**Kick-off: hand exoskeleton data glove, right hand**

Our customer runs rooms in which people do bench and household tasks, and the recorded movements teach robot hands. They need a hand exoskeleton data glove that measures every finger joint while the wearer works normally. It only measures; it need not push back. Plan for 300 a year.

**Record**
- Finger bends up to 80° at the knuckle, 90° at the middle joint and 70° at the end joint; 15° of spread each way; the cupping of the palm.
- The thumb over 50° round the palm and 50° away from it.
- Each angle to 2° with the hand free.
- Touch at all five fingertips, from 0.1 N.
- A picture of what the palm holds.

**Fit**
- Reference hand: 94 mm across the palm, wrist 175 mm round.
- Joints and tip lie about 54, 78 and 102 mm ahead of the knuckle (little finger 48, 66 and 91).
- Gloved widths: finger 21 mm, 19 mm at the end joint; little finger 18 to 19 mm; thumb 23 mm.
- Nothing stands more than 25 mm above the back of a finger at any bend, so that the hand still goes into bins.
- Mass 210 g, ready to wear.

**Loads and duty**
- A 30 N pinch must reach the wearer's own fingers.
- 5 N sideways on any fingertip does no lasting harm.
- Indoors, sweaty hands, shared between shifts: whatever touches the skin comes out for washing.
- The customer's technician changes a damaged finger in 15 minutes with hand tools.

**Power**
- No lead to a desk. 2.5 hours on a charge at 1.4 W, from one 3.7 V lithium cell, charged by USB-C.

**Cost**
- 1,500 euros a glove, and no more than 20,000 euros for all tooling.

Processes and suppliers are open.

# The design

## What the hand asks for

The wearer moves everything, so there are no motors to size. What matters is free movement, small play and little bulk. The hard load is 5 N sideways on a fingertip. The finger chain reaches 103.5 mm from its root post and the thumb's 125 mm. With a root drawn out by 21 mm, the thumb's post sees 5 × 146 = 730 N·mm.

## No room between the fingers

Each link clips over the gloved finger, so its bend axis can pass through the finger. A 21 mm finger plus a 1.2 mm leaf, a 0.25 mm gap and a 1.25 mm clip on each side is 26.4 mm wide. The index and middle roots are 26.8 mm apart, which leaves 0.4 mm.

| Choice | Option | Result |
|---|---|---|
| Reading a bend | Sensor on the bend axis, beside the finger | Air gap, chip and board need 2.2 mm; 0.4 mm is there |
| | Bending strip along the finger's back | Thin, but its drift threatens 2°, and it blurs neighbouring joints |
| | **Folding linkage to an encoder above the finger** | Fits over the finger; costs 15 small linkages |
| Following the knuckle | Root link of fixed length | Too short by 17 to 20 mm in a fist |
| | **Root that pitches and slides** | Follows; costs two rods a digit |
| Nylon pieces | Injection moulding | 28 shapes at even 3,000 euros a tool is 84,000 euros |
| | **Sintered nylon powder** | No tools |

At each bend a 12.5 mm crank and a 21 mm coupler lie folded under the tail of the next link's cover. They turn the crank 186° for 105° at the finger. A magnet in the crank's shaft faces its chip at 1 mm.

A straight finger's covers stand 24.2 mm above the axis, 16 mm above its back. As the knuckle hinge bends, the 18 mm tail swings up to √(18² + 24.2²) = 30.2 mm, which is 22 mm above the back.

## A knuckle that lies under its hinge

The root can pitch only above the hand, 21.5 mm over the wearer's knuckle. In a 90° fist the index finger's first bend axis moves from 28 to 44.6 mm along the root. The slide therefore runs from −5 to +21 mm, and the pitch from −20° to 75°, or to 25° on the thumb.

Each root is a post, a hub that spreads on it, a fork that pitches on the hub, and a frame that slides on two 2 mm rods. One rod guides, in two bushes 7 mm apart between centres. The other runs in a loose eye, stops roll and ends the slide outward. A side load of 5 N on the thumb's tip puts 5 × 116.3 / 7 = 83 N on a bush.

With the slide right out, the guide rod bends at the fork under 5 × 144 = 720 N·mm. Over a section modulus of 0.785 mm³ that is about 920 MPa, so it has to be hard spring wire.

A bar on the hub ends the spread against a wedge, 3 to 4 mm from the post's axis. The force there is about 200 N on some 5 mm², close to 40 MPa before any edge loading. PA12 yields near 48 MPa, so hub, seats and yokes are aluminium.

One magnet lies where the spread and pitch axes cross, and one sensor in the fork reads both. It sits about 4.4 mm away, so 0.04 mm of play already reads as 0.5°. That is why the hub is fitted closely and greased.

## Palm and thumb

The ring and little roots stand on yokes that lean by 15° and 30° as the palm cups. The thumb hangs on a curved bracket that swings through 60°, and spreads through another 60°. In all, 23 sensors read 28 angles. The slides need none, as they follow from pitch and bend.

The bracket's neck is 8 mm wide and thins to 3.1 mm where it meets the strip. There 730 N·mm twists it at about 35 MPa. If its wire groove is counted as a cut right through, two bars of 3.3 × 3.1 mm are left, at 365 / (0.21 × 3.3 × 3.1²) = 55 MPa. PA12 yields in shear near 28 MPa, so the bracket is milled from aluminium 6061-T6, which yields in shear near 150 MPa. That costs 5 g and makes it dearer.

## Touch, picture and power

Each fingertip is a thimble with a pressure film under 0.75 mm of silicone. A pinch goes through skin and shell straight into the finger, not through the hinges. The hard shell is cut back on the palm side so that it does not pinch the bent finger.

The camera sits under the wrist, on an arm round the little finger's side, and looks along the palm.

The electronics draw 0.21 A at the wrist and 0.17 A at the hand: 0.38 × 3.7 = 1.4 W. A 1 Ah cell would give 2.6 hours when new, but only 2.1 when worn to 80 %. So the cell holds 1.4 Ah: worn to 80 %, it still gives 1.4 × 0.8 / 0.38 = 2.9 hours. It is 12 mm thick and sits on the forearm, so the hand does not carry its 27 g.

## Wires that bend with the fingers

A digit's sensors share one bus on a flex strip, 1.4 mm wide. It moves only in loops of 2.4 mm radius or more. Its copper is 0.009 mm thick and lies mid-strip, so the strain is 0.0045 / 2.43 = 0.185 %. Four high-flex wires lead from each root to a plug in the housing. A flat six-core cable joins housing and wrist, and a moulded collar and boot take its pull.

## Pieces

| Pieces | Material | Process and what it asks |
|---|---|---|
| Frames, thimbles, covers, base plate, wrist case, floor, cradle and button, camera arm | PA12 | Sintered; bearing and pin holes reamed afterwards; the digits' covers snap on |
| Seats, yokes, hubs, forks, thumb bracket | Aluminium 6061-T6 | Milled, the curved bracket on five axes, and anodised; inner corners suit the cutter |
| Cranks, couplers, clamps, caps | Aluminium 5052-H32 | Laser-cut flat, 0.8 to 2 mm |
| Crank shafts | Aluminium 6061-T6 | Turned |
| Posts, pitch pins, axles, hinge sleeves | Stainless 303 | Turned |
| Shoulder pins of the linkages | Stainless 316 | Turned; tails flared into the couplers |
| Rods | Stainless spring steel 301 | Cut from straight wire; the stop rod also gets a head |
| Fingertip skins | Silicone | Moulded over the film; two small moulds |
| Pad | Foam | Laser-cut |
| Camera window, light guide | Acrylic | Laser-cut |
| Circuit boards | FR4 | Placed, reflowed, varnished |
| Glove, bands, strap, bushes, magnets, cell, camera, display, screws | Various | Bought |

## Building and changing a finger

Yokes, the two finger seats and the thumb bracket, which takes the third seat, go into the base plate, then the hand board and camera arm. Each chain is built aside from root to tip, set on its holder, held by one M2.5 screw from below and plugged in. The wrist unit, housing cover, bands, pad, strap and glove follow.

To change a finger, the technician pulls out the glove, undoes four cover screws, unplugs the lead and undoes the post screw. The clips and hook tapes only grip the glove, so it comes out for washing.

## Check against the brief

| Target | Verdict |
|---|---|
| Finger bends 80°, 90°, 70° | Met: 90°, 105°, 85° |
| Spread 15° each way | Met: 20°, once the neighbours make room |
| Palm cupping | Met: 15° at the ring root, 30° at the little one |
| Thumb 50° and 50° | Met: 60° and 60° |
| 2° accuracy | To be tested: root play reads as 0.5° or more, and pin play in the linkages adds to it |
| Touch from 0.1 N | To be tested: the film resolves 0.05 N, but bare |
| Picture of the palm | To be tested with a 150° lens |
| Reference hand | Met at the joints: 21.0 mm clear at a finger, 19.4 at its end joint, 18.0 to 19.4 on the little finger, 23.4 on the thumb. Links of 24 and 18 mm match the joints' spacing, the glove's palm is 95 − 2 × 0.5 = 94 mm wide inside, and the strap closes to suit the wrist. Missed in the tips' length: the fingers' bores end 24.5 − 1.7 = 22.8 mm past the end joint, where 24 mm is needed and 25 on the little finger, so these thimbles must grow. To be tested at the tips, where the thimbles' bores are 18.4 and 22.4 mm |
| 25 mm above a finger | Met: 22 mm at worst |
| 210 g | Missed: the pieces add up to an estimated 251 g. The aluminium bracket accounts for 5 g of that, and the larger cell with its deeper case for 9 g. Most walls are already only 0.9 to 1.3 mm thick and I see no cheap cure, so I ask the buyer: will 251 g do? |
| 30 N pinch | To be tested on skin and film |
| 5 N sideways | To be tested on thumb and fingers; the neck of the thumb's bracket holds on paper, at 55 MPa of 150. The guide rod's wire must be ordered in a temper that yields above its 920 MPa |
| Sweat, washing | Washing met: the glove comes out. Sweat to be tested; the boards are varnished |
| Finger changed in 15 minutes | To be tested: five screws and a plug |
| 2.5 h at 1.4 W, one 3.7 V cell, USB-C | To be tested: 2.9 h on paper with a cell worn to 80 %. With the cell and a radio at the wrist, no lead runs to a desk |
| 1,500 euros, 20,000 for tooling | Not costed; sintering, laser cutting and bought parts serve it |

Weak spots, all still open:
- The guide rod gives under a side load. On that rod alone, 5 N turns a finger by about 1° with the slide in and about 6° with it right out, and the sensor does not see it. The brief asks 2° of a free hand only; does the buyer need it under load too? Then the rod must be thicker.
- Past a full fist, the index root touches the hand band, which must be cut back there.
- One glove fits one hand size, yet shifts share it: the buyer must say which sizes are needed.

Release waits for the changes named above, the open tests and the costing, and for the buyer's answers on mass, accuracy under load and hand sizes.

design.py (build123d, millimetres) builds the pieces and their assembly, and ends with product, the parts list, where each made piece names the folder of its shop programs. Its other words: bodies: what moves as one, the first standing still; joins: how the copies of a body hold; joints: a tree, each at 0 in the pose drawn; stops: copies that meet at the end of a range; loops: pins that close a linkage; cables: drawn only; order: each copy with the way it comes from, and how far; show: about six seconds of the product at work; stands: false if it is held, hung or bolted down; set: formed after fitting; slings: cloth or cord fast to two bodies; bends: pressed aside as the other moves; limbs: a latch, tab or flap that bends as part of its piece; yearly: how many are made in a year; spec: the ratings, loads, sizes and flows of such a product; drives: what moves each axis; tools: tool points with their payload; tolerances: datums, sizes and fits that matter, by piece. Part 1 of 4:

FILE: design.py
import functools
import math

from build123d import *


# A link: origin on its rear bend axis, X toward the fingertip, Y toward the thumb, Z away from the finger.
SEAM = 2.7  # from a bend axis to where two saddles meet
GAP = 0.2  # between pieces that pass each other
FINGER = 8.2  # from a bend axis up to the back of the gloved finger
HALVES, LITTLE_HALVES, THUMB_HALVES = (10.5, 10.5, 9.7), (9, 9.7, 9.7), (11.7, 11.7, 11.7)  # half the clear width at a digit's three bends
LEAF, LEAF_GAP, CLIP = 1.2, 0.25, 1.25  # a hinge is half-lapped: inner leaf, gap and outer clip
CLIP_R, LEAF_LOW, WEB_L = 2.45, -2.2, 5  # their round ends; the leaf's lower edge, and the length of the web that carries it
SPINE_HALF, SPINE_LOW, DECK, SHELF = 9, 7, 10.2, 11.6  # the saddle's side edge, its top, the cover's seat
RAIL_IN, RAIL_OUT, RAIL_TOP = 5.7, 6.6, 15.2  # the walls that carry the cover
CATCH_L, CATCH_LOW, CATCH_HIGH, BARB = 3, 12.4, 14, 0.75  # the cover's snaps
HOOK_X, HOOK, HOOK_SINK = 10, (12, 5, 0.5), 0.4  # hook tape that keeps a saddle on the glove's nap
COVER_HALF, COVER_FLAT, COVER_TOP, COVER_WALL = 7.7, 4.9, 24.2, 0.9
COVER_CREASE = 19  # the side walls stand upright this far, to pass the rods and their bushes
COVER_CROWN, COVER_SHOULDER, COVER_CORNER = 0.9, 3, 4.5
TAIL_END, TAIL_ROOT, TAIL_LOW, NOTCH_SIDE, NOTCH_END = 3.3, 4.2, 22, 0.7, 2.4  # half widths and lower edge of a tail; room round it
TAIL_PAD, TAIL_PAD_Z = (-19, -9, 4, 8), 22.25  # where a tail thickens above the linkage, is solid, and runs out into the roof
TAILS = (18, 12.5, 11)  # lengths over the knuckle, middle and end joint
ROOT_L, ROOT_LOW = 28, 12.3  # root link: spread axis to bend axis on a flat hand, and the underside of its cover
ROOT_REAR, ROOT_LIP, ROOT_ROUND, ROOT_RAKE = 2, 1.5, 1.5, 2.5  # the cover's overhang, rear lip and that lip's edge; the fork's hood is the round end behind it, so that the root can slide in
ROOT_CUT_X, ROOT_CUT_Z = 6.5, 18  # the cut-out at the rear of its cover
ROOT_HALF = 7.85  # that cover's walls are thicker, for the grooves over the bushes
ROOT_DECK, ROOT_SADDLE, ROOT_CATCH_L = 15.5, 19.5, 3.6  # where its deck and saddle begin, and its cover's snaps
GIRDER_IN, GIRDER_LOW, GIRDER_TOP = 4, 13, 15.8
CAP_D, CAP_X, CAP_Z, CAP_NECK, CAP_T, CAP_SINK = 5, -1.5, 14.6, 3.2, 0.8, 0.6  # the round cap on its side
TIP_L, THUMB_TIP_L, NOSE = 24.5, 28, 16  # thimbles
THIMBLE_WALL, SKIN, FILM, SKIN_LOW = 1.7, 0.75, 0.15, 1.5  # the skin begins that far under a thimble's middle
RELIEF = 0.7  # by that part of its radius the hard shell is cut back on the palm side, where only the skin goes on to the rim
DARTS, DART_W = (-54, -18, 18, 54), 0.5  # slits that part the touch film into petals over the nose
TOUCH_WAY_X, TOUCH_WAY_Y, TOUCH_WAY = 7.5, 5.1, 3.4  # way of the film's flat tail
READER, READER_AT = (6, 3.6, 1.6), (7, 2.5, 13)  # the module that reads it
NOSE_ROWS = ((0, 1, 24.2), (1.5, 1, 24.1), (3.7, 1, 23.5), (6, 1, 22.4), (8.5, 0.96, 20.7), (10.7, 0.89, 18.8), (12.5, 0.78, 16.8), (13.7, 0.62, 14.8), (14.4, 0.42, 12.8))  # tip cover: place, width, top
NOSE_FROM, NOSE_LOW, TIP_CATCH = 4, 3, 7

# The folding linkage under each tail
CRANK_AT, LUG_AT = (-2.7, 12.5), (5.5, 20)  # the crank's shaft in the link behind a joint; the coupler's pin in the link ahead
CRANK_L, COUPLER_L, CRANK_W, COUPLER_W, BAR_T, EYE_R, CRANK_R = 12.5, 21, 3, 2.4, 1.2, 2, 2.4
SIDES, LANES_MID = (-1, 1, -1), 0.45  # the crank's side at each joint; lanes count from a plane just off the link's middle toward that side
COUPLER_LANE = GAP / 2
CRANK_LANE = COUPLER_LANE + BAR_T + GAP  # the lug stands in it too
BOSS_R, BOSS_L, END_PLAY, LUG_FOOT, STOP_LOW = 3, 3.95, 0.1, 4, 12  # the crank's bearing; the lug's gusset; lower edge of the stop of the straight finger
JOURNAL, SHAFT_SEAT, COLLAR_D, COLLAR_T = 4, 3, 4.8, 0.4  # the crank's shaft
RUN, PRESS, TIGHT, LEAD_IN = 0.03, 0.04, 0.02, 0.2  # play of a pin in a reamed eye or a bonded seat; interference in nylon or a thin eye, and in solid aluminium
PIN_BORE, PIN_L, PIN_HEAD_D, PIN_HEAD_T = 2.4, 1.5, 3.3, 0.35  # shoulder pin
RIVET_D, RIVET_BORE, RIVET_FLOOR, FLARE = 1.6, 1.1, 0.4, 0.3  # its hollow tail, flared into the coupler
SLEEVE_SEAT, SLEEVE_KNURL, SLEEVE_FLANGE_D, SLEEVE_FLANGE_T = 2.7, 2.78, 3.6, 0.3  # the tapped sleeve that is a hinge's pin; its straight knurl bites into the leaf and holds it against the screw
WAFER_D, WAFER_L, WAFER_HEAD_D, WAFER_HEAD_T = 1.6, 2, 3.2, 0.4  # its screw, black and flush
MAGNET_D, MAGNET_T, CUP_DEEP, CUP_PLAY = 3, 0.5, 1, 0.1  # magnetised across its diameter, it lies on the floor of its cup: about 35 mT at a sensor that reads up to 50
AIR_GAP, CHIP_T = 0.5, 0.9  # from the cup's rim to the chip, and the chip's height
SENSOR_FRONT, SENSOR_REAR, SENSOR_W, SENSOR_T, SENSOR_R, PADS_IN, PADS_OUT = 3.4, 6.2, 5.8, 0.8, 1, -5.25, -4.5  # encoder board, from the chip's centre
WIRE = 0.7  # four wires AWG 36 between the boards that stand still in the housing
TRUNK, LEAD, FLEX = 1, 0.8, 0.6  # four high-flex wires AWG 32 (alloy strands of 0.025) to a plug; the other leads; the display's ribbon of wires
PLUG_WAY = (6.6, 3.4)  # passes a JST SH plug of four poles

# A digit's bus is a flex circuit: four tracks of rolled copper, 0.009 thick, in the middle of a polyimide strip. It moves only in loops that roll in a trough, at 0.18 % of strain
BUS_W, BUS_T, TROUGH_WALL = 1.4, 0.07, 0.8
BUS_LANE, TROUGH_X, LOOP_X = 4.3, (-9, 1.9), -7.3  # beside a crank: the trough's ends and the loop's centre on a straight finger, from the bend axis
SLIDE_BUS_Y, SLIDE_TROUGH_X, SLIDE_TROUGH_Z, STIFFENER = 1.3, (12, 26), (15.5, 21.1), 14  # between a root's rods; from the fork to the stiffener's end the strip is backed, so that it can push its loop

# A root spreads on a post, pitches in a fork and slides on two rods, so that the chain follows a knuckle that bends under the post
PITCH_Z, PITCH, THUMB_PITCH, SLIDE = 15, (-20, 75), (-20, 25), (-5, 21)  # a fist takes 67 degrees and 19.6 mm; a finger lifted by 10 degrees takes -3.9 mm
POST_D, POST_LOW, POST_FLATS, POST_THREAD, POST_HEAD_D, POST_HEAD_T = 4.5, 9.6, 3.6, 3.5, 5.6, 0.6  # its foot stands in a pocket, and its head keeps the hub on
POST_MAGNET_D, POST_MAGNET_L = 2, 3  # magnetised along its axis: about 9 mT at the sensor
SEAT_LOW, TONGUE_END, POCKET_R = 7.3, 3.25, 1.3  # the aluminium tongue under a post
POST_SCREW_D, POST_SCREW_CORE, POST_SCREW_L, THUMB_SCREW_L, POST_SCREW_HEAD, POST_SCREW_HOLE = 2.5, 2.05, 5, 6, 5.6, 2.7  # ISO 10642 M2.5
HUB_R, HUB_TOP, HUB_TOE, BAR_X, BAR_HALF, BAR_TOP = 3.2, 1.6, 1.6, (-4.9, -3.1), 5.6, -0.5  # from the pitch axis: the hub, half the width of the thumb's toe, and the cross bar on which spread and overstretch end
HUB_PLAY, HUB_RUN = 0.04, 0.02  # the hub's play under the post's head and between the fork's cheeks, and on post and pins; close and greased, as the sensor reads a shift as an angle
HUB_FOOT_R, BAR_LIFT = 3, 0.4  # it stands on a ring, so that the bar sweeps clear of the nylon beside the seat
WEDGE_HALF, WEDGE_END, WEDGE_TOP = 2.7, 7, 14.3  # the wedge behind that bar
FORK_IN, FORK_OUT, FORK_EYE, FORK_REAR, FORK_FRONT, FORK_TOP, FORK_ROOF, FORK_NOTCH = HUB_R + HUB_PLAY / 2, 6.5, 2.2, 6.1, 6.3, 7.3, 4, 4.95  # from the pitch axis; the guides slide into its notches
HOOD_SIDE_R, HOOD_REAR_R, HOOD_FRONT_R, HOOD_CORNER, CHIN_Y = 5, 2, 1, 3, (-1.7, 0.4)  # its top is a hood, from which hangs the chin that ends the pitch
HOOD_SENSOR_X, HOOD_POCKET, HOOD_PLAY = -1.8, 6.1, 0.15  # the encoder board lies chip down in a pocket under it
DOWEL_D, PEG_L = 2, 6  # ISO 2338
ROD_D, ROD_Y, ROD_Z, ROD_SEAT, ROD_HEAD_D, ROD_HEAD_T = 2, 4.7, 17.4, 6, 2.5, 1
STOP_ROD_Z = 17.9  # the headed rod lies higher, to pass over the flex on the knuckle's trough
GUIDE_L, BUSH_D, BUSH_L, BUSH_WALL = 10, 3.5, 3, 0.6  # one rod guides, in two bushes (ISO 3547) with a friction of 0.1 to 0.15; the slide would lock at 0.4
GUIDE_NOSE, GUIDE_BACK = 1.5, 3  # the bushes take a side load on the finger, so their rings are joined in a block: how far it goes on past the front bush, and its inner face beside the hub
EYE_D, EYE_L, EYE_WALL = 2.1, 3, 0.8  # the other only keeps the root from rolling and ends the slide, in a short, wide eye
SWEEP_FROM, SWEEP_FLARE, SWEEP_HALF, SWEEP_STEP = -1.5, 2, 8.2, 2.2  # the bevel that a pitching root needs in its holder; it steps out where the cover of a spread root dips into it

# The hand: X toward the elbow, Y toward the little finger, Z out of the back of the hand.
LEDGE, PLATE_LOW, PLATE_FLOOR, AXIS_Z = 87, 84, 85.5, 75  # top and underside of the base plate, its floor inside, and the fingers' axis
LEDGE_UP = LEDGE - AXIS_Z
ARCH_SIDE, ARCH_UP, LITTLE_DROP = 6.3, 9.2, 2  # the axis on which a ring or little root leans outward lies beside its post; the little finger sits lower
FINGER_TRAVEL, THUMB_TRAVEL, THUMB_OVER = (90, 105, 85), (60, 75, 100), 15  # a bend counts from where its covers close; there the thumb's tip is overstretched
SPREAD, THUMB_SPREAD, THUMB_SWING = 40, (-15, 45), (-10, 50)
LINKS, LITTLE_LINKS, THUMB_LINKS = (27, 24), (20.5, 18), (28, 41)
# name: root at X and Y, middle of its spread, spread as drawn, arch as drawn and its travel, bends as drawn
FINGERS = {
    "index": (-70.5, -26.8, 5, 11, 0, 0, (0, 0, 0)),
    "middle": (-73.5, 0, 3, 7, 0, 0, (7, 9, 4)),
    "ring": (-74.3, 26.9, 0, 2, 4, 15, (13, 16, 11)),
    "little": (-73.5, 52.2, -10, -7, 14, 30, (7, 20, 7)),
}
THUMB_AT, THUMB_YAW, THUMB_ROLL, THUMB_BENDS = (17, -33, 50), 33.5, 85, (5, 3, 10)
SWING_AT, SWING_YAW, TONGUE, KNUCKLES, SWING_PLAY = (-4.9, -20.4, 89.2), 21, (-6.5, 1.5), (3, 4.5), 0.25  # the thumb bracket's hinge, its tongue from and to, and the knuckles behind and ahead
TONGUE_R, KNUCKLE_R, NECK_T, BRACKET_W, BRACKET_T, BRACKET_FROM, BRACKET_AHEAD, BRACKET_PAD_X, BRACKET_PAD_Y, SHOULDER_R = 3.4, 3.8, 4, 17, 3, 9.2, 2.5, 1, 7, 2
GROOVE_W, GROOVE_DEEP = 1.4, 1.2  # the open groove of the thumb's lead
YOKE_FRONT, YOKE_END, YOKE_BOSS, YOKE_PLAY = -1.5, 4.8, 3, 0.3
SEAT_STEP, SEAT_END, SEAT_SCREWS = -7.5, -20, (-11.5, -17)  # the aluminium seat of the index or middle root: its tail lies in a channel of the plate
THUMB_SEAT, THUMB_SEAT_LOW, THUMB_BOSS_R, RIM = (-8.3, -5.3), 9, 4.5, 1.5  # the thumb's, sunk in its bracket: rear corner, underside, the boss under it; the wall round a seat. The bracket's pad reaches back to take it
AXLE_L, AXLE_GROOVE, E_CLIP_D, E_CLIP_T = 17.5, 2.3, 6, 0.6  # the axle of an arch or of the thumb's swing; DIN 6799
ARCH_BEARING, ARCH_HALF, PEG_OUT = 8.6, 4.2, 3

# Hand housing: corners (x, y, radius) of its foot and of the flat of its crown, and the control points of its side from one to the other as (part of the way, z)
FOOT = ((-62.5, -37, 6), (-21, -21, 7), (-16.5, -31.7, 2.2), (8, -22.5, 3), (-10, 47.5, 5), (-66, 52, 6), (-67.5, 10, 60))
CROWN = ((-50, -9, 6), (-23.5, -7, 4), (-15, -16.5, 2.5), (-5.5, -13, 2.5), (-20.5, 30, 6), (-52, 32, 6), (-53.5, 10, 60))
COVER_SIDE = ((0, LEDGE), (0.07, 97.5), (0.28, 100.5), (1, 100.8))
LEDGE_CORNERS = ((-58, -35.2), (-76, -38, 2.5), (-81.5, -12, 30), (-82, 16, 2), (-58, 16))
WALL = 1.3
SCREW_D, SCREW_L, ARM_SCREW_L, SCREW_HOLE, HEAD_D, HEAD_H, INSERT_D, INSERT_L, SCREW_BOSS = 2, 5, 8, 2.4, 4, 1.6, 3, 3, 6  # ISO 7045 M2 in heat-set inserts
SUNK_L, SUNK_HEAD = 6, 4.5  # ISO 10642 M2
COVER_SCREWS = ((-60, -7.5), (-41, 43), (-12, 20), (-5, 4))
BAND_TOP_X, BAND_TOP_Y, BAND_PITCH, CLAMP = -52, {-1: -15.5, 1: 33.5}, 10, (20, 6, 2)  # the strip that clamps a band under the plate: its middle, screws and size
BAND_SEAT, BAND_RAMP = 85.7, 3  # band and strip lie in a recess of the plate, and the band leaves it by a ramp
ARM_SCREWS, ARM_WAY, ARM_FLANGE = ((-24.5, 44), (-16, 43.3), (-24.5, 34.5), (-16, 34.5)), (-10.8, 28.5), (-28, -12.5, 31)  # screws, the way of the camera's plug, and the flange under the plate
HAND_BOARD_AT, HAND_BOARD, HAND_BOARD_HOLES = (-31, 10, 89), (24, 48, 1), ((0, -20.5), (0, 20.5))
HAND_SOCKETS = {"index": (-1, -18), "middle": (-1, -9), "base": (-1, 0), "ring": (-1, 9), "little": (-1, 18), "thumb": (1, -18), "wrist": (1, -7), "camera": (1, 18.5)}  # edge and place
TRUNK_SIDE, TRUNK_WAY = 2.2, 2.4  # a finger's lead lies beside its root's sensor, and slides through a notch of the cover
TRUNK_WAYS = {"index": (-27.6, 94.5), "middle": (-1.2, 94.5), "ring": (25.2, 94.5), "little": (47.5, 90.5)}  # those notches
TRUNK_BOWS = {"index": ((-52, -27.5, 94), (-48.5, -21.5, 96.5), (-50.5, -11.5, 93)), "middle": ((-60, 1, 94.5), (-57.5, 8, 97.5), (-52, 9, 97)), "ring": ((-55.5, 31.5, 97), (-50, 30, 96), (-48, 22, 92)), "little": ((-51, 47, 92.5), (-47.5, 41.5, 96), (-50, 31.5, 94.5))}  # behind them lie 10 mm of slack, of which a pitching root draws out 9
SOCKET_Z = 91.5
PAD = ((-70, -12, 3), (-40, -12, 1), (-40, -20, 4), (-8, -8, 5), (-17, 24, 5), (-40, 29, 3), (-52, 29, 3), (-52, 16, 1), (-70, 16, 3), (-70, 4.5, 2), (-65.5, 4.5, 1), (-65.5, -4, 1), (-70, -4, 2))  # foam under the plate, from ahead of the bands' clamps to its rear
PAD_T, PAD_HOLE = 5, 4.4  # its hole lets a driver through to the cover's front screw
BAND_X, BAND_SKEW, BAND_T, BAND_BITE, BAND_ENDS, BAND_LIFT = (-79, -57), 4, 1.4, 0.1, {-1: -21, 1: 13}, {-1: 10, 1: 4}  # lift: how far from its clamp a band leaves the glove
STITCH = (2.5, 0.6, 0.3)  # a hem's seam: from the band's end, width, depth
RIBBON_W, RIBBON_T, RIBBON_Y, RIBBON_Z, RIBBON_BANK, JACKET = 6, 1.8, -8, 90, 0.7, 0.35
RIBBON_PATH = ((4.5, -8.4, 90), (15, -13, 87.5), (28.5, -21, 82), (41, -25.5, 77.5), (50.5, -22.5, 77), (52.5, -13, 79.8), (49, -3.5, 81.4))
COLLAR, COLLAR_X = (2.5, 9, 4), -1.8  # moulded on the cable, and shut in between plate and cover

# Camera arm: sections (z, x0, x1, y0, y1), and the pod's lens face, lean and size
ARM_ROWS = ((87, -28, -12.5, 50.5, 55), (84.5, -28, -12.5, 52.5, 57.5), (78, -26.5, -12, 52.5, 57), (66, -22.5, -9.5, 50, 54.5), (54, -17, -4, 46.5, 51), (45, -12, 5, 43, 47.5), (37, -9.5, 10, 40, 45), (31, -9, 11, 38, 42.5))
POD_AT, POD_LEAN, POD_W, POD_H, POD_L, POD_SLIT = (-9, 29, 29), 18, 27, 15.5, 20, (11, 1.4)
WINDOW_W, WINDOW_H, WINDOW_T, LENS_D = 24, 13.4, 1, 10.4
CAMERA_W, CAMERA_H, CAMERA_L, CAMERA_WAY = 20, 11, 11, ((5, 35.4, 33.7), (-0.5, 40.6, 42.5))

# Wrist unit: origin over its middle, at the height of the glass; sections (z, half length, half width, corner, shift along X)
UNIT_AT, UNIT_YAW, GLASS_X = (69.5, 5.7, 110), -7, -2.5
CASE_ROWS = ((-24.5, 27.8, 23, 8.5, 0), (-22.2, 27.9, 23.1, 8.5, 0), (-20, 28, 23.2, 8.5, 0), (-18, 28, 23.2, 8.5, 0), (-15.9, 28, 23.2, 8.5, 0), (-13.6, 28, 23.2, 8.5, 0), (-11.3, 27.9, 23.1, 8.5, 0), (-9, 27.7, 22.5, 8.4, -0.3), (-7, 27.3, 21.2, 8.2, -0.7), (-5.2, 26.8, 18.9, 7.9, -1.2), (-3.4, 26.3, 17.3, 7.6, -1.7), (-1.4, 25.6, 16.4, 7.3, -2.2), (0, 25.2, 16.1, 7, GLASS_X))
FLOOR_ROWS = ((-27, 26.2, 21.6, 7, 0), (-26.6, 27, 22.3, 7.8, 0), (-25.7, 27.6, 22.8, 8.3, 0), CASE_ROWS[0])
CASE_WALL = 1.2
GLASS, GLASS_T, DISPLAY = (48.6, 30.2, 6.2), 0.8, (42, 25, 1.5)
BUTTON_AT, BUTTON_L, BUTTON_W, BUTTON_PROUD, BUTTON_LOW, SLIT_L, SLIT_T = (-10.5, -18.9), 20, 3.8, 0.45, -8.2, 13, 1
WRIST_BOARD_Z, WRIST_BOARD, WRIST_SCREWS = -12.2, (52, 42.6, 1, 6), ((-22.5, -12), (-22.5, 12), (19.4, -18.2), (19.4, 18.2))
GUIDE_TOP = -4.7  # top of the light guide
SWITCH_X, SWITCH_H, SWITCH_AIR, BUTTON_ROOT, BUTTON_TILT = -18, 2.05, 0.2, 7.5, 1.2  # a switch of 4 N and 0.3 travel, as soldered; the root of the button's spring arm, and its stroke in degrees: 0.53 at the switch
CELL_SOCKET, DISPLAY_SOCKET, HAND_SOCKET, SOCKET_H, SOCKET_MOUTH = (-0.8, -18.3), (13, 4), (-10.5, -18.3), 4.3, 2.9
CELL, CELL_X = (42, 30, 12), 4  # lithium pouch 123040
RADIO_AT, COPPER_END = (-2, 2.5), 11  # the radio module; beyond that line the board has no copper beside the antenna
ANTENNA, ANTENNA_AT, ANTENNA_LEAN = (22, 0.2, 4), (-3, 19.9, -8.1), 38  # the foil lies on a flat in the case's shoulder, 7 or more from copper, cell and display
USB_W, USB_H = 12.8, 6.9  # the opening takes the overmould of a USB-C plug, 12.35 x 6.5 at most
BOOT_X, BOOT, BOOT_NECK, BOOT_BARB = -21.5, (7.4, 10.4, 2.8), (4, 8.4), 0.5  # the blue cable's moulded boot snaps into an opening of the floor that passes its plug
CRADLE_SCREWS = ((-2.5, 18.2), (6.5, -18.2))
FOREARM_AT, FOREARM_PITCH, FOREARM_W, FOREARM_H = (61, 6, 49), 13, 31.5, 26.5  # under the strap
STRAP_W, STRAP_T, STRAP_HEM, FLAP_W, FLAP_T = 25, 2, 1.6, 20, 1
CRADLE_X, CRADLE_T, CRADLE_LOW = (-9, 17), 1.6, 7

# Glove: sections (x, y, z, half width, half height, fullness, pitch), and the ball of the thumb in its first link's frame as (x, y, z, half y, half z, shear)
KNIT, KNIT_BITE = 0.5, 0.1  # clips, thimbles and strap are drawn that far into the knit that they grip
PALM, PALM_ROLL = (4, 66.5, 47.5, 12.5, 3), -1.5
GLOVE_ROWS = ((-89, 6, 71, 41, 5, 3, 0), (-87, 5.5, 69.5, 44.5, 8.3, 3, 0), (-83.5, 4.5, 67.7, 46.7, 11.2, 3, 0), (-79, *PALM, 0), (-74, *PALM, 0), (-66, *PALM, 0), (-57, *PALM, 0), (-46, 4.2, 66.1, 46, 12.9, 3, 0), (-34, 5, 65, 41.5, 14, 2.9, 0), (-21, 5.3, 63.3, 36.8, 15.7, 2.7, 1), (-8, 5.7, 61.4, 33, 17.7, 2.5, 3), (6, 6.5, 59.5, 30, 20.1, 2.3, 7), (20, 7, 57.4, 29.2, 22.5, 2.1, 10), (34, 6.6, 55, 30, 24.8, 2, 13))
CUFF_ROWS = ((-13, FOREARM_W, FOREARM_H, 0), (0, FOREARM_W, FOREARM_H, 0), (13, FOREARM_W, FOREARM_H, 0), (27, 32.3, 27.5, 0.1), (41, 34.4, 29.7, 0.5), (55, 36.9, 32.2, 1.2), (69, 39.5, 34.9, 2))  # along the forearm: half width, half height, rise
BINDING_W, BINDING_T = 5.5, 1.2
BALL_ROWS = ((-48, -6, -19, 5, 6, 0), (-36, -6, -19, 10, 14, 0.1), (-23, -6.5, -19.5, 13.5, 17.5, 0.2), (-10, -7, -20, 15.5, 20.5, 0.3), (3, -7.5, -20, 16, 23.5, 0.33), (15, -8, -19, 15, 25.5, 0.35), (24, -7, -17, 12.6, 25.3, 0.42), (30, -4.6, -13, 11.4, 21.2, 0.38), (34, -1.9, -7.4, 11.2, 15.2, 0.24), (39, -0.5, -4.5, 11.3, 12.2, 0.08))
BALL_SEAM, WEB_SEAM, CREASE = ((-10, 30), (-10, -9)), ((25, 30), (25, -9), (76, -60)), 14  # where the parts of the glove's thumb meet
FOLD, STALL_FLAT = 3, 0.86  # how far behind its joint a part of a finger stall begins; a finger's height over its width
KNUCKLE_LINE, KNUCKLE_X, KNUCKLE_Z = -70, -74, 68.5  # ahead of this line the palm folds with the fingers, about the wearer's knuckles
FINGER_PANELS = {"index": (-60, -27, -14.5), "middle": (-14.5, -1, 12), "ring": (12, 23, 36), "little": (36, 41, 75)}  # a finger's part of the palm: from, its knuckle, to


def side_plane(y):
    """Sketch plane across a link at y: its x is X and its y is Z."""
    return Plane((0, y, 0), x_dir=(1, 0, 0), z_dir=(0, -1, 0))


@functools.cache
def outline(*corners):
    """A face through corners (x, y) or (x, y, radius)."""
    with BuildSketch(mode=Mode.PRIVATE) as face:
        with BuildLine():
            Polyline([c[:2] for c in corners], close=True)
        make_face()
        for c in corners:
            if len(c) > 2:
                fillet(face.vertices().sort_by_distance(c[:2])[0], c[2])
    return face.sketch


def disc(x, y, radius):
    with BuildSketch(mode=Mode.PRIVATE) as face:
        with Locations((x, y)):
            Circle(radius)
    return face.sketch


def across(face, y0, y1, mode=Mode.ADD):
    """Extrudes a side view from y0 to y1."""
    return extrude(side_plane(y0) * face, y1 - y0, dir=(0, 1, 0), mode=mode)


def upright(face, z0, z1, mode=Mode.ADD):
    """Extrudes a plan from z0 to z1."""
    return extrude(Plane.XY.offset(z0) * face, z1 - z0, dir=(0, 0, 1), mode=mode)


def along(face, x0, x1, mode=Mode.ADD):
    """Extrudes an end view (y, z) from x0 to x1."""
    return extrude(Plane.YZ.offset(x0) * face, x1 - x0, dir=(1, 0, 0), mode=mode)


def block(x0, x1, y0, y1, z0, z1, mode=Mode.ADD):
    return upright(outline((x0, y0), (x1, y0), (x1, y1), (x0, y1)), z0, z1, mode)


def both_sides(*half):
    """Corners of one side (y > 0), and their mirror image."""
    return outline(*half, *((c[0], -c[1], *c[2:]) for c in reversed(half) if c[1]))


def polar(radius, angle, centre=(0, 0)):
    return centre[0] + radius * math.cos(math.radians(angle)), centre[1] + radius * math.sin(math.radians(angle))


def sector(inner, outer, start, end):
    """Part of a ring, between two angles."""
    with BuildSketch(mode=Mode.PRIVATE) as face:
        with BuildLine():
            arcs = [CenterArc((0, 0), radius, start, end - start) for radius in (inner, outer)]
            for t in (0, 1):
                Line(arcs[0] @ t, arcs[1] @ t)
        make_face()
    return face.sketch


def linkage(bend):
    """At that bend: the crank's angle, the knee's place and the coupler's angle, in the side view of the link behind the joint."""
    lug = polar(math.hypot(*LUG_AT), math.degrees(math.atan2(LUG_AT[1], LUG_AT[0])) - bend)
    span = math.dist(lug, CRANK_AT)
    crank = math.degrees(math.atan2(lug[1] - CRANK_AT[1], lug[0] - CRANK_AT[0]) + math.acos((CRANK_L**2 + span**2 - COUPLER_L**2) / (2 * CRANK_L * span)))
    knee = polar(CRANK_L, crank, CRANK_AT)
    return crank, knee, math.degrees(math.atan2(lug[1] - knee[1], lug[0] - knee[0]))


def lane(side, distance):
    """Y of a lane of the linkage whose crank lies on that side."""
    return LANES_MID + side * distance


def in_lanes(face, side, start, end, mode=Mode.ADD):
    return across(face, lane(side, start), lane(side, end), mode)


BOSS_LANES = CRANK_LANE - END_PLAY, CRANK_LANE - END_PLAY - BOSS_L
MAGNET_LANE = BOSS_LANES[1] - END_PLAY - COLLAR_T
SENSOR_LANE = MAGNET_LANE - AIR_GAP - CHIP_T - SENSOR_T  # the back of the encoder board
LUG_WEB = LUG_AT[0] - EYE_R, LUG_AT[0] - EYE_R + 1
GUIDE_FROM = FORK_EYE - SLIDE[0]
GUIDE_END, ROOT_CATCH = GUIDE_FROM + GUIDE_L, GUIDE_FROM + GUIDE_L / 2
BUSHES = GUIDE_FROM, GUIDE_END - BUSH_L
BLOCK_END, RING_R = GUIDE_END + GUIDE_NOSE, BUSH_D / 2 + BUSH_WALL
RINGS = (BUSHES[0], BUSHES[0] + BUSH_L), (BUSHES[1], BLOCK_END)  # the cover's barb goes down between them
TROUGH_LANES = BUS_LANE - BUS_W / 2 - GAP, RAIL_IN - LANES_MID, RAIL_OUT - LANES_MID  # its open side, and both faces of its wall


def clip_faces(half):
    """Inside and outside of a clip, from the finger's middle."""
    return half + LEAF + LEAF_GAP, half + LEAF + LEAF_GAP + CLIP


def arch_section(half):
    """End view of the arch over a finger."""
    outer = clip_faces(half)[1]
    return outline((-outer, -4), (outer, -4), (outer, DECK, DECK - 0.6), (-outer, DECK, DECK - 0.6)) - outline((-half, -5), (half, -5), (half, FINGER, FINGER - 0.1), (-half, FINGER, FINGER - 0.1))


def add_saddle(start, length, half, rear_half=None):
    """The saddle with its clips in front, and with pointed webs behind if it has a hinge there."""
    inner, outer = clip_faces(half)
    front, back, waist = length + CLIP_R, length - CLIP_R, start + WEB_L
    if rear_half in (None, half):
        along(arch_section(half), start, front)
    else:
        loft([Plane.YZ.offset(x) * arch_section(width) for x, width in ((start, rear_half), (waist, rear_half), (back, half), (front, half))], ruled=True)
    block(start, front, -COVER_HALF + 0.3, COVER_HALF - 0.3, FINGER, DECK)
    block(back, front, -inner, inner, -4, CLIP_R + LEAF_GAP, Mode.SUBTRACT)
    rear = ((start, LEAF_LOW), (start + 2, -0.6), (waist, SPINE_LOW, 3)) if rear_half else ((start, SPINE_LOW),)
    across(outline((start, DECK), *rear, (back, SPINE_LOW, 2), (back, 0), (front, 0), (front, DECK)) + disc(length, 0, CLIP_R), -2 * outer, 2 * outer, Mode.INTERSECT)
    for side in (1, -1):
        edge = ((waist, side * 2 * outer), (waist, side * SPINE_HALF, 2)) if rear_half else ((start - 1, side * 2 * outer), (start - 1, side * SPINE_HALF))
        upright(outline(*edge, (back, side * SPINE_HALF, 2), (back, side * 2 * outer)), CLIP_R, DECK, Mode.SUBTRACT)
        across(disc(length, 0, WAFER_HEAD_D / 2 + GAP / 2), side * (outer - WAFER_HEAD_T - END_PLAY / 2), side * (outer + 1), Mode.SUBTRACT)
    across(disc(length, 0, PIN_BORE / 2), -outer, outer, Mode.SUBTRACT)


def add_leaves(half):
    """The inner hinge leaves, which lie under the clips of the link behind and hold the sleeves."""
    leaf = outline((0, LEAF_LOW), (SEAM, LEAF_LOW), (SEAM, CLIP_R), (0, CLIP_R)) + disc(0, 0, CLIP_R) - disc(0, 0, SLEEVE_SEAT / 2)
    for side in (1, -1):
        across(leaf, side * half, side * (half + LEAF))
        across(disc(0, 0, SLEEVE_FLANGE_D / 2 + GAP / 2), side * half, side * (half + SLEEVE_FLANGE_T), Mode.SUBTRACT)


def add_lug(side):
    """The post that takes the coupler of the joint behind, the block on which the straight finger stops, and a web that holds the flex down on the deck."""
    x, z = LUG_AT
    post = outline((SEAM + LEAF_GAP, DECK - 1), (x + LUG_FOOT, DECK - 1), (x + EYE_R, z), (x - EYE_R, z)) + disc(x, z, EYE_R) - disc(x, z, PIN_BORE / 2)
    in_lanes(post, side, CRANK_LANE, CRANK_LANE + BAR_T)
    in_lanes(outline((SEAM, DECK - 1), (x + EYE_R, DECK - 1), (x, RAIL_TOP), (SEAM, RAIL_TOP)), side, COUPLER_LANE, CRANK_LANE)
    block(*LUG_WEB, lane(side, CRANK_LANE + BAR_T), side * RAIL_IN, DECK - 1, RAIL_TOP)
    block(SEAM, LUG_WEB[1], lane(side, TROUGH_LANES[0]), lane(side, TROUGH_LANES[1]), DECK, DECK + TROUGH_WALL, Mode.SUBTRACT)


def cut_catches(catch, length=CATCH_L):
    for side in (1, -1):
        block(catch - length / 2 - GAP, catch + length / 2 + GAP, side * RAIL_IN, side * (RAIL_OUT + 0.1), CATCH_LOW - GAP, CATCH_HIGH + GAP / 2, Mode.SUBTRACT)


def add_rails(start, end):
    """The walls that take the barbs of the cover."""
    for side in (1, -1):
        block(start, end, side * RAIL_IN, side * RAIL_OUT, DECK - 1, RAIL_TOP)


def add_shelves(start, end):
    for side in (1, -1):
        block(start, end, side * RAIL_IN, side * (COVER_HALF - 0.3), DECK - 1, SHELF)


def rail_end(length):
    return length + CRANK_AT[0] - CRANK_R - LEAF_GAP


def add_boss(length, side, travel):
    """The crank's bearing, with the stop of the straight finger, the face on which the crank lands when it is bent, and the seat of the encoder board."""
    x, z = shaft = length + CRANK_AT[0], CRANK_AT[1]
    last, front, outside = linkage(travel)[0], length + CLIP_R, CRANK_LANE + BAR_T
    in_lanes(outline((x - BOSS_R, DECK - 1), (x + BOSS_R, DECK - 1), (x + BOSS_R, z), (x - BOSS_R, z)) + disc(x, z, BOSS_R), side, *BOSS_LANES)
    in_lanes(outline((x, DECK - 1), (front, DECK - 1), (front, STOP_LOW), (length + SEAM, STOP_LOW), (length + SEAM, RAIL_TOP), (x, RAIL_TOP)), side, COUPLER_LANE, BOSS_LANES[0])
    in_lanes(outline((x, DECK - 1), (front, DECK - 1), (front, RAIL_TOP), (x, RAIL_TOP)), side, BOSS_LANES[0], outside)
    flank = polar(CRANK_W / 2, last - 90, shaft)
    in_lanes(outline(shaft, flank, polar(10, last, flank), (x + 10, z + 10), (x, z + 10)), side, BOSS_LANES[0], outside + LEAF_GAP, Mode.SUBTRACT)
    for start, end in zip(BOSS_LANES, (TROUGH_LANES[0], -SPINE_HALF)):  # room for the crank's hub, and a straight way for the shaft
        in_lanes(disc(x, z, CRANK_R + LEAF_GAP), side, start, end, Mode.SUBTRACT)
    in_lanes(disc(x, z, JOURNAL / 2), side, *BOSS_LANES, Mode.SUBTRACT)
    block(x - SENSOR_REAR, rail_end(length), lane(side, SENSOR_LANE), -side * RAIL_OUT, DECK - 1, CATCH_LOW - GAP)
    block(x - SENSOR_REAR - 0.1, x + SENSOR_FRONT + 0.1, lane(side, SENSOR_LANE), lane(side, SENSOR_LANE + SENSOR_T + 0.1), z - SENSOR_W / 2, z, Mode.SUBTRACT)


def add_trough(length, side):
    """A wall and a lid beside the crank. The flex is fast to the lid's front edge, turns down in a loop and runs out along the deck; the loop rolls forward as the finger bends."""
    (start, end), (inner, wall, outer) = (length + x for x in TROUGH_X), TROUGH_LANES
    block(start, end, lane(side, wall), lane(side, outer), DECK - 1, RAIL_TOP)
    block(start, end, lane(side, inner), lane(side, outer), RAIL_TOP, RAIL_TOP + TROUGH_WALL)
    in_lanes(disc(length + CRANK_AT[0], CRANK_AT[1], JOURNAL / 2), side, inner, SPINE_HALF, Mode.SUBTRACT)  # for the anvil under the crank


def catch_at(length):
    return min(length / 2 + SEAM, rail_end(length) - CATCH_L)


def link_frame(number, lengths, halves, travels, taped):
    """The first or second link of a digit."""
    length = lengths[number - 1]
    with BuildPart() as frame:
        add_saddle(SEAM, length, halves[number], halves[number - 1])
        add_leaves(halves[number - 1])
        add_shelves(SEAM + 1, rail_end(length))
        add_rails(LUG_AT[0] - EYE_R, rail_end(length))
        add_trough(length, SIDES[number])
        cut_catches(catch_at(length))
        add_lug(SIDES[number - 1])
        add_boss(length, SIDES[number], travels[number])
        if taped:
            upright(Pos(HOOK_X, 0) * rounded_box(HOOK[0] + GAP, HOOK[1] + GAP, 1), 0, FINGER + HOOK_SINK, Mode.SUBTRACT)
    return frame.part


def girder(end):
    """Side view of a root's girder."""
    return outline((GUIDE_FROM, GIRDER_LOW), (ROOT_DECK, FINGER), (end, FINGER), (end, GIRDER_TOP), (GUIDE_FROM, GIRDER_TOP))


def ring_section(low, play=0.0):
    """End view of a bush's ring, with the flank that carries its outer wall down to `low`."""
    radius = RING_R + play
    return disc(ROD_Y, ROD_Z, radius) + outline((ROD_Y, low), (ROD_Y + radius, low), (ROD_Y + radius, ROD_Z), (ROD_Y, ROD_Z))


def root_frame(half, travel):
    """Two girders that run down into the saddle. One is a block with the rings of the guide rod's bushes and the trough of the slide's flex, the other has the eye of the stop rod."""
    (start, end), (floor, roof) = SLIDE_TROUGH_X, SLIDE_TROUGH_Z
    edge, web = SLIDE_BUS_Y - BUS_W / 2, SLIDE_BUS_Y + BUS_W / 2 + END_PLAY
    with BuildPart() as frame:
        add_saddle(ROOT_SADDLE, ROOT_L, half)
        block(ROOT_DECK, ROOT_SADDLE, 0.3 - COVER_HALF, COVER_HALF - 0.3, FINGER, DECK)
        add_shelves(ROOT_DECK, rail_end(ROOT_L))
        add_rails(GUIDE_END, rail_end(ROOT_L))
        across(girder(GUIDE_END), -RAIL_OUT, -GIRDER_IN)
        across(girder(BLOCK_END), GUIDE_BACK, RAIL_OUT)
        across(girder(BLOCK_END) & outline((start, 0), (end, 0), (end, floor), (start, floor)), edge, GUIDE_BACK)  # solid under the trough
        add_trough(ROOT_L, SIDES[0])
        add_boss(ROOT_L, SIDES[0], travel)
        block(start, end, edge, web + TROUGH_WALL, floor - TROUGH_WALL, roof + TROUGH_WALL)
        block(start, end, edge, web, floor, roof, Mode.SUBTRACT)
        along(outline((GUIDE_BACK, GIRDER_LOW), (ROD_Y, GIRDER_LOW), (ROD_Y, ROD_Z + RING_R), (web, ROD_Z + RING_R), (web, ROD_Z), (GUIDE_BACK, ROD_Z - RING_R)), GUIDE_FROM, BLOCK_END)  # the back of both rings
        for ends in RINGS:
            along(ring_section(GIRDER_LOW), *ends)
        along(disc(ROD_Y, ROD_Z, (BUSH_D - RUN) / 2), GUIDE_FROM, BLOCK_END, Mode.SUBTRACT)
        along(disc(-ROD_Y, STOP_ROD_Z, EYE_D / 2 + EYE_WALL) + outline((-GIRDER_IN + 1, STOP_ROD_Z), (-GIRDER_IN, GIRDER_TOP - 1), (-RAIL_OUT, GIRDER_TOP - 1), (-RAIL_OUT, STOP_ROD_Z)), GUIDE_FROM, GUIDE_FROM + EYE_L)
        along(disc(-ROD_Y, STOP_ROD_Z, EYE_D / 2), GUIDE_FROM, GUIDE_FROM + EYE_L, Mode.SUBTRACT)
        cut_catches(ROOT_CATCH, ROOT_CATCH_L)
    return frame.part


@functools.cache
def cover_section(wall=0.0, wide=1.0, top=COVER_TOP, low=SHELF):
    """End view of a cover, or with wall of the room in it: upright below the crease, leaning in above it, crowned on top."""
    rise = (top - low) / (COVER_TOP - low)
    half, flat = COVER_HALF * wide - wall, COVER_FLAT * wide - 0.7 * wall
    crease, eaves = low + (COVER_CREASE - low) * rise - 0.2 * wall, top - COVER_CROWN * wide - 0.95 * wall
    with BuildSketch(mode=Mode.PRIVATE) as face:
        with BuildLine():
            Polyline((-flat, eaves), (-half, crease), (-half, low - wall), (half, low - wall), (half, crease), (flat, eaves))
            ThreePointArc((flat, eaves), (0, top - wall), (-flat, eaves))
        make_face()
        fillet(face.vertices().group_by(Axis.Y)[-1], (COVER_SHOULDER * wide - wall * wide))
        fillet(face.vertices().group_by(Axis.Y)[1], 4 * wide)
    return face.sketch


def cut_tail(tail):
    """Leaves of a cover's rear only the tail, which sweeps down into the side walls."""
    rear = SEAM + NOTCH_SIDE
    across(outline((-tail - 1, 0), (rear, 0), (rear, TAIL_LOW, COVER_CORNER + NOTCH_SIDE), (-tail - 1, TAIL_LOW - 0.4)), -COVER_HALF - 1, COVER_HALF + 1, Mode.SUBTRACT)
    upright(both_sides((-tail, TAIL_END, 1.8), (-1.5, TAIL_ROOT, 4), (rear + 2, COVER_HALF + 1), (60, COVER_HALF + 1)), 0, COVER_TOP + 1, Mode.INTERSECT)


def cut_notch(length, tail):
    """The notch for the next cover's tail, and the round front corners of the side walls."""
    front = length + SEAM - GAP
    upright(both_sides((length - tail - NOTCH_END, TAIL_END + NOTCH_SIDE, 2.6), (length - 3, TAIL_ROOT + NOTCH_SIDE), (front + 1, TAIL_ROOT + NOTCH_SIDE + 0.6)), COVER_CREASE, COVER_TOP + 1, Mode.SUBTRACT)
    eaves = TAIL_LOW - NOTCH_SIDE
    across(outline((length - tail, COVER_TOP + 1), (length - tail, COVER_TOP), (length - tail / 2, eaves + 0.4, 6), (front, eaves, COVER_CORNER), (front, SHELF, 1), (front - 2, SHELF), (front - 2, 0), (front + 2, 0), (front + 2, COVER_TOP + 1)), -COVER_HALF - 1, COVER_HALF + 1, Mode.SUBTRACT)


def add_barbs(catch, length=CATCH_L):
    inside = COVER_HALF - COVER_WALL
    for side in (1, -1):
        along(outline((side * (inside + 0.1), CATCH_LOW), (side * inside, CATCH_LOW), (side * (inside - BARB), CATCH_HIGH - 0.4), (side * (inside - BARB), CATCH_HIGH), (side * (inside + 0.1), CATCH_HIGH)), catch - length / 2, catch + length / 2)


def tail_pad():
    return outline(*zip(TAIL_PAD, (COVER_TOP - GAP, TAIL_PAD_Z, TAIL_PAD_Z, COVER_TOP - GAP)))


def link_cover(length, tail, next_tail):
    with BuildPart() as cover:
        along(cover_section(), -tail, length + SEAM)
        with BuildPart(mode=Mode.PRIVATE) as room:
            along(cover_section(COVER_WALL), -tail, length + SEAM)
            across(tail_pad(), -COVER_HALF, COVER_HALF, Mode.SUBTRACT)
        add(room.part, mode=Mode.SUBTRACT)
        cut_tail(tail)
        cut_notch(length, next_tail)
        add_barbs(catch_at(length))
    return cover.part


def keyhole(play):
    x = ROOT_L + CAP_X
    return outline((x - CAP_NECK / 2 - play, DECK + GAP), (x + CAP_NECK / 2 + play, DECK + GAP), (x + CAP_NECK / 2 + play, CAP_Z), (x - CAP_NECK / 2 - play, CAP_Z)) + disc(x, CAP_Z, CAP_D / 2 + play)


def fork_end_view(play=0.0):
    """Seen along the rods, from the pitch axis."""
    half, top, radius = FORK_OUT + play, FORK_TOP + play, HOOD_SIDE_R + play
    return outline((-half, -6), (half, -6), (half, top, radius), (-half, top, radius))


def root_cover(capped):
    """It slides on the fork's hood, which closes it behind."""
    raked, inside = ROOT_RAKE - ROOT_REAR, COVER_HALF - COVER_WALL
    with BuildPart() as cover:
        along(cover_section(wide=ROOT_HALF / COVER_HALF), -ROOT_REAR, ROOT_L + SEAM)
        along(cover_section(COVER_WALL), ROOT_LIP - ROOT_REAR, ROOT_L + SEAM, Mode.SUBTRACT)
        along(Pos(0, PITCH_Z) * fork_end_view(GAP), -ROOT_REAR, ROOT_LIP - ROOT_REAR, Mode.SUBTRACT)
        rear = ((raked, ROOT_CUT_Z), (ROOT_CUT_X, ROOT_CUT_Z, 4), (ROOT_CUT_X, ROOT_LOW)) if capped else ((raked, ROOT_CUT_Z), (ROOT_CUT_X - ROOT_LIP, ROOT_LOW))
        side_view = outline((-ROOT_REAR, COVER_TOP + GAP, ROOT_ROUND), (-ROOT_REAR, PITCH_Z + FORK_TOP), *rear, (ROOT_DECK, ROOT_LOW), (ROOT_DECK, 0), (2 * ROOT_L, 0), (2 * ROOT_L, COVER_TOP + GAP))
        across(side_view, -COVER_HALF - 1, COVER_HALF + 1, Mode.INTERSECT)
        cut_notch(ROOT_L, TAILS[0])
        for start, end in RINGS:  # grooves that go down over the bushes' rings
            along(ring_section(0, END_PLAY / 2), start - GAP / 2, end + GAP / 2, Mode.SUBTRACT)
        add_barbs(ROOT_CATCH, ROOT_CATCH_L)
        for side in (1, -1) if capped else ():  # the caps' seats, with a pad behind them
            block(rail_end(ROOT_L) + GAP, ROOT_L + CAP_X + CAP_D / 2 + 0.5, side * (inside - CAP_SINK), side * (ROOT_HALF - CAP_SINK), SHELF, CAP_Z + CAP_D / 2 + 0.4)
            across(keyhole(GAP / 2), side * (ROOT_HALF - CAP_SINK), side * (ROOT_HALF + 1), Mode.SUBTRACT)
    return cover.part


def cup(half):
    """A thimble's outside radius, and the height of its middle."""
    return half + LEAF, FINGER + THIMBLE_WALL - half - LEAF


def fingertip(length, half, inset, start=SEAM, mode=Mode.ADD):
    """The thimble's outside, or what lies inset under it."""
    radius, middle = cup(half)[0] - inset, cup(half)[1]
    with BuildSketch(Plane.XZ, mode=Mode.PRIVATE) as face:
        with Locations((length - NOSE, middle)):
            Ellipse(NOSE - inset, radius)
            Rectangle(2 * NOSE, 4 * radius, align=(Align.MAX, Align.CENTER), mode=Mode.SUBTRACT)
            Rectangle(length - NOSE - start, radius, align=(Align.MAX, Align.MIN))
            Rectangle(4 * NOSE, 2 * radius, align=(Align.CENTER, Align.MAX), mode=Mode.SUBTRACT)
    return revolve(face.sketch, Axis((0, 0, middle), (1, 0, 0)), mode=mode)


def pad_layer(length, half, outer, inner):
    """A layer on the palm side of a thimble, between two depths."""
    with BuildPart(mode=Mode.PRIVATE) as layer:
        fingertip(length, half, outer)
        fingertip(length, half, inner, SEAM - 1, Mode.SUBTRACT)
        block(0, length + 2, -2 * half, 2 * half, cup(half)[1] - SKIN_LOW, 2 * half, Mode.SUBTRACT)
    return layer.part

def cut_relief(half):
    """Takes off what would pinch the bent finger."""
    radius, middle = cup(half)
    across(outline((0, middle - SKIN_LOW), (SEAM, middle - SKIN_LOW), (SEAM + RELIEF * (radius + 1), middle - radius - 1), (0, middle - radius - 1)), -2 * half, 2 * half, Mode.SUBTRACT)


def cut_darts(length, half):
    radius, middle = cup(half)
    for angle in DARTS:
        with Locations(Pos(length - NOSE / 2, 0, middle) * Rot(angle, 0, 0)):
            Box(NOSE, DART_W, 2 * radius, align=(Align.MIN, Align.CENTER, Align.MAX), mode=Mode.SUBTRACT)


def touch_array(length, half):
    """Flat film, as it lies on the thimble."""
    with BuildPart() as array:
        add(pad_layer(length, half, SKIN, SKIN + FILM))
        cut_relief(half)
        cut_darts(length, half)
    return array.part


def skin(length, half):
    """Moulded over the film, it fills the darts."""
    with BuildPart(mode=Mode.PRIVATE) as under:
        fingertip(length, half, SKIN, SEAM - 1)
        cut_relief(half)
        cut_darts(length, half)
    with BuildPart() as pad:
        add(pad_layer(length, half, 0, SKIN + FILM))
        add(under.part, mode=Mode.SUBTRACT)
    return pad.part


def thimble(length, half, over=0):
    """Its cup is turned up by `over` from the link."""
    (radius, middle), tilt, end = cup(half), Rot(0, -over, 0), TIP_CATCH + CATCH_L
    inside, axis = radius - THIMBLE_WALL, Axis((0, 0, middle), (1, 0, 0))
    with BuildPart(mode=Mode.PRIVATE) as shell:
        fingertip(length, half, 0)
        add(pad_layer(length, half, -1, SKIN + FILM), mode=Mode.SUBTRACT)
        cut_relief(half)
    with BuildPart(mode=Mode.PRIVATE) as room:  # for the fingertip, and the groove in which the film's tail goes up
        fingertip(length, half, THIMBLE_WALL, SEAM - 1)
        start = -math.degrees(math.asin((SKIN_LOW + 1.5) / inside))
        for deep, angle in ((0.5, 65 - start), (THIMBLE_WALL - SKIN - FILM / 2, 9)):
            groove = Plane.XY.offset(middle) * Pos(TOUCH_WAY_X, inside) * rounded_box(TOUCH_WAY, 2 * deep, 0.1)
            revolve(groove.rotate(axis, start), axis, angle)
    with BuildPart() as link:
        add(tilt * shell.part)
        block(-SEAM, SEAM, -2 * half, 2 * half, -2 * half, 2 * half, Mode.SUBTRACT)
        block(SEAM, end, 0.3 - COVER_HALF, COVER_HALF - 0.3, SPINE_LOW - 2, DECK)  # the cover's seat
        add_leaves(half)
        for side in (1, -1):
            upright(outline((SEAM, side * (half - 1)), (SEAM, side * (half + LEAF)), (SEAM + WEB_L, side * (half - 1))), LEAF_LOW, CLIP_R)
        add_rails(LUG_AT[0] - EYE_R, end)
        cut_catches(TIP_CATCH)
        add_lug(SIDES[2])
        if over:  # a ramp leads the flex up onto the cup
            in_lanes(outline((LUG_WEB[1], DECK), polar(6, 2 * over, (LUG_WEB[1], DECK)), (LUG_WEB[1], RAIL_TOP)), SIDES[2], *TROUGH_LANES[:2], Mode.SUBTRACT)
        x, y, z = READER_AT
        block(x - READER[0] / 2, x + READER[0] / 2, y - READER[1] / 2, y + READER[1] / 2, DECK - 1, z)
        add(tilt * room.part, mode=Mode.SUBTRACT)
        upright(Pos(TOUCH_WAY_X - DECK * math.tan(math.radians(over)) / 2, TOUCH_WAY_Y) * rounded_box(TOUCH_WAY, 1.1, 0.1), 0, RAIL_TOP, Mode.SUBTRACT)
    return link.part


def tip_cover(length, half, over=0):
    rise = math.tan(math.radians(over))
    with BuildPart() as cover:
        for wall, mode in ((0, Mode.ADD), (COVER_WALL, Mode.SUBTRACT)):
            along(cover_section(wall, low=NOSE_LOW), -TAILS[2], NOSE_FROM, mode)
            loft([Plane.YZ.offset(NOSE_FROM + x * (1 - wall / 15)) * cover_section(wall, wide, top + rise * x * (x - 8) / 8, NOSE_LOW) for x, wide, top in NOSE_ROWS], mode=mode)
        add(along(cover_section(low=NOSE_LOW), -TAILS[2], NOSE_FROM, Mode.PRIVATE) & across(tail_pad(), -COVER_HALF, COVER_HALF, Mode.PRIVATE))
        end = TIP_CATCH + CATCH_L + GAP
        across(outline((0, 0), (end + 3, 0), (end, DECK - 1), (end, DECK), (0, DECK)), -COVER_HALF - 1, COVER_HALF + 1, Mode.SUBTRACT)
        add(Rot(0, -over, 0) * fingertip(length, half, 0, mode=Mode.PRIVATE), mode=Mode.SUBTRACT)
        cut_tail(TAILS[2])
        add_barbs(TIP_CATCH)
    return cover.part


def turned(*profile):
    """A round piece about Z from corners (radius, z)."""
    with BuildPart() as piece:
        revolve(Plane.XZ * outline(*profile), Axis.Z)
    return piece.part


def bar(length, width, radius):
    """Plan of a crank or coupler."""
    return outline((0, -width / 2), (length, -width / 2), (length, width / 2), (0, width / 2)) + disc(0, 0, radius) + disc(length, 0, EYE_R)


def make_crank():
    with BuildPart() as crank:
        upright(bar(CRANK_L, CRANK_W, CRANK_R) - disc(0, 0, SHAFT_SEAT / 2) - disc(CRANK_L, 0, PIN_BORE / 2), 0, BAR_T)
    return crank.part


def make_coupler():
    """Both shoulder pins are flared into countersinks in its top."""
    with BuildPart() as coupler:
        upright(bar(COUPLER_L, COUPLER_W, EYE_R), 0, BAR_T)
        with Locations((0, 0, BAR_T), (COUPLER_L, 0, BAR_T)):
            CounterSinkHole(RIVET_D / 2, RIVET_D / 2 + FLARE, counter_sink_angle=90)
    return coupler.part


# Round pieces, from the tip up: (radius, z). The origin is on the face that they stop on.
PIN_R, JOURNAL_R, SEAT_R, POST_R, AXLE_R = (PIN_BORE - RUN) / 2, (JOURNAL - RUN) / 2, (SHAFT_SEAT + PRESS) / 2, (POST_D - HUB_RUN) / 2, (JOURNAL + PRESS) / 2
AXLE_BORE, JOURNAL_L, SLEEVE_L = JOURNAL + PRESS + RUN, BOSS_L + 2 * END_PLAY, LEAF - SLEEVE_FLANGE_T + LEAF_GAP + CLIP - WAFER_HEAD_T
AXLE_CLIP = WEDGE_END + YOKE_FRONT + YOKE_PLAY + ARCH_BEARING + END_PLAY  # from an axle's tip to its groove
POST_NECK = PITCH_Z + HUB_TOP + HUB_PLAY / 2 - POST_LOW  # from a post's foot to its head
POST_FOOT, HUB_LOW = LEDGE_UP + END_PLAY - POST_LOW, LEDGE_UP + HUB_PLAY / 2 - PITCH_Z  # the flats end just above the seat
PITCH_PIN_L = FORK_OUT - POST_D / 2 - END_PLAY  # pressed flush, it ends just short of the post
ROD_L, GUIDE_ROD_L = (ROD_SEAT + length + SLIDE[1] - SLIDE[0] for length in (EYE_L, GUIDE_L))
KNURL_L = LEAF - SLEEVE_FLANGE_T
PIN_BODY = ((PIN_R, 0), (PIN_R, PIN_L), (PIN_HEAD_D / 2, PIN_L), (PIN_HEAD_D / 2, PIN_L + PIN_HEAD_T))
SHAFT_PROFILE = ((SEAT_R - LEAD_IN / 2, -BAR_T), (SEAT_R, LEAD_IN - BAR_T), (SEAT_R, 0), (JOURNAL_R, 0), (JOURNAL_R, JOURNAL_L), (COLLAR_D / 2, JOURNAL_L), (COLLAR_D / 2, JOURNAL_L + COLLAR_T))
SLEEVE_PROFILE = ((PIN_R - LEAD_IN / 2, -SLEEVE_L), (PIN_R, LEAD_IN - SLEEVE_L), (PIN_R, -KNURL_L), ((SLEEVE_KNURL - LEAD_IN) / 2, -KNURL_L), (SLEEVE_KNURL / 2, LEAD_IN / 2 - KNURL_L), (SLEEVE_KNURL / 2, 0), (SLEEVE_FLANGE_D / 2, 0), (SLEEVE_FLANGE_D / 2, SLEEVE_FLANGE_T))
POST_PROFILE = ((POST_R - LEAD_IN, 0), (POST_R, LEAD_IN), (POST_R, POST_NECK), (POST_HEAD_D / 2, POST_NECK), (POST_HEAD_D / 2, POST_NECK + POST_HEAD_T))
PITCH_PIN_PROFILE = (((DOWEL_D - LEAD_IN) / 2, 0), (DOWEL_D / 2, LEAD_IN / 2), (DOWEL_D / 2, PITCH_PIN_L))
AXLE_PROFILE = ((AXLE_R - LEAD_IN / 2, 0), (AXLE_R, 2 * LEAD_IN), (AXLE_R, AXLE_L - 2 * LEAD_IN), (AXLE_R - LEAD_IN / 2, AXLE_L))


def magnet_cup(profile):
    top, radius = profile[-1][1], (MAGNET_D + CUP_PLAY) / 2
    return turned((0, profile[0][1]), *profile, (radius, top), (radius, top - CUP_DEEP), (0, top - CUP_DEEP))


def ring(inner, outer, width):
    return turned((inner / 2, 0), (outer / 2, 0), (outer / 2, width), (inner / 2, width))


def make_shoulder_pin():
    """As set: with its tail flared."""
    bore, shank, start = RIVET_BORE / 2, RIVET_D / 2, FLARE - BAR_T
    tail = ((0, -RIVET_FLOOR), (bore, -RIVET_FLOOR), (bore, start), (bore + FLARE, -BAR_T), (shank + FLARE, -BAR_T), (shank, start), (shank, 0))
    return turned(*tail, *PIN_BODY, (0, PIN_L + PIN_HEAD_T))


def make_crank_shaft():
    return magnet_cup(SHAFT_PROFILE)


def make_hinge_sleeve():
    return turned((WAFER_D / 2, -SLEEVE_L), *SLEEVE_PROFILE, (WAFER_D / 2, SLEEVE_FLANGE_T))


def cut_cross(half, top, deep):
    for half_x, half_y in ((half, 0.22 * half), (0.22 * half, half)):
        block(-half_x, half_x, -half_y, half_y, top - deep, top, Mode.SUBTRACT)


def make_hinge_screw():
    with BuildPart() as screw:
        revolve(Plane.XZ * outline((0, -WAFER_L), (WAFER_D / 2, -WAFER_L), (WAFER_D / 2, 0), (WAFER_HEAD_D / 2, 0), (WAFER_HEAD_D / 2, WAFER_HEAD_T, 0.15), (0, WAFER_HEAD_T)), Axis.Z)
        cut_cross(0.6, WAFER_HEAD_T, 0.7)
    return screw.part


def make_axle():
    with BuildPart() as axle:
        add(magnet_cup(AXLE_PROFILE))
        upright(disc(0, 0, JOURNAL) - disc(0, 0, AXLE_GROOVE / 2), AXLE_CLIP, AXLE_CLIP + E_CLIP_T + 0.05, Mode.SUBTRACT)
    return axle.part
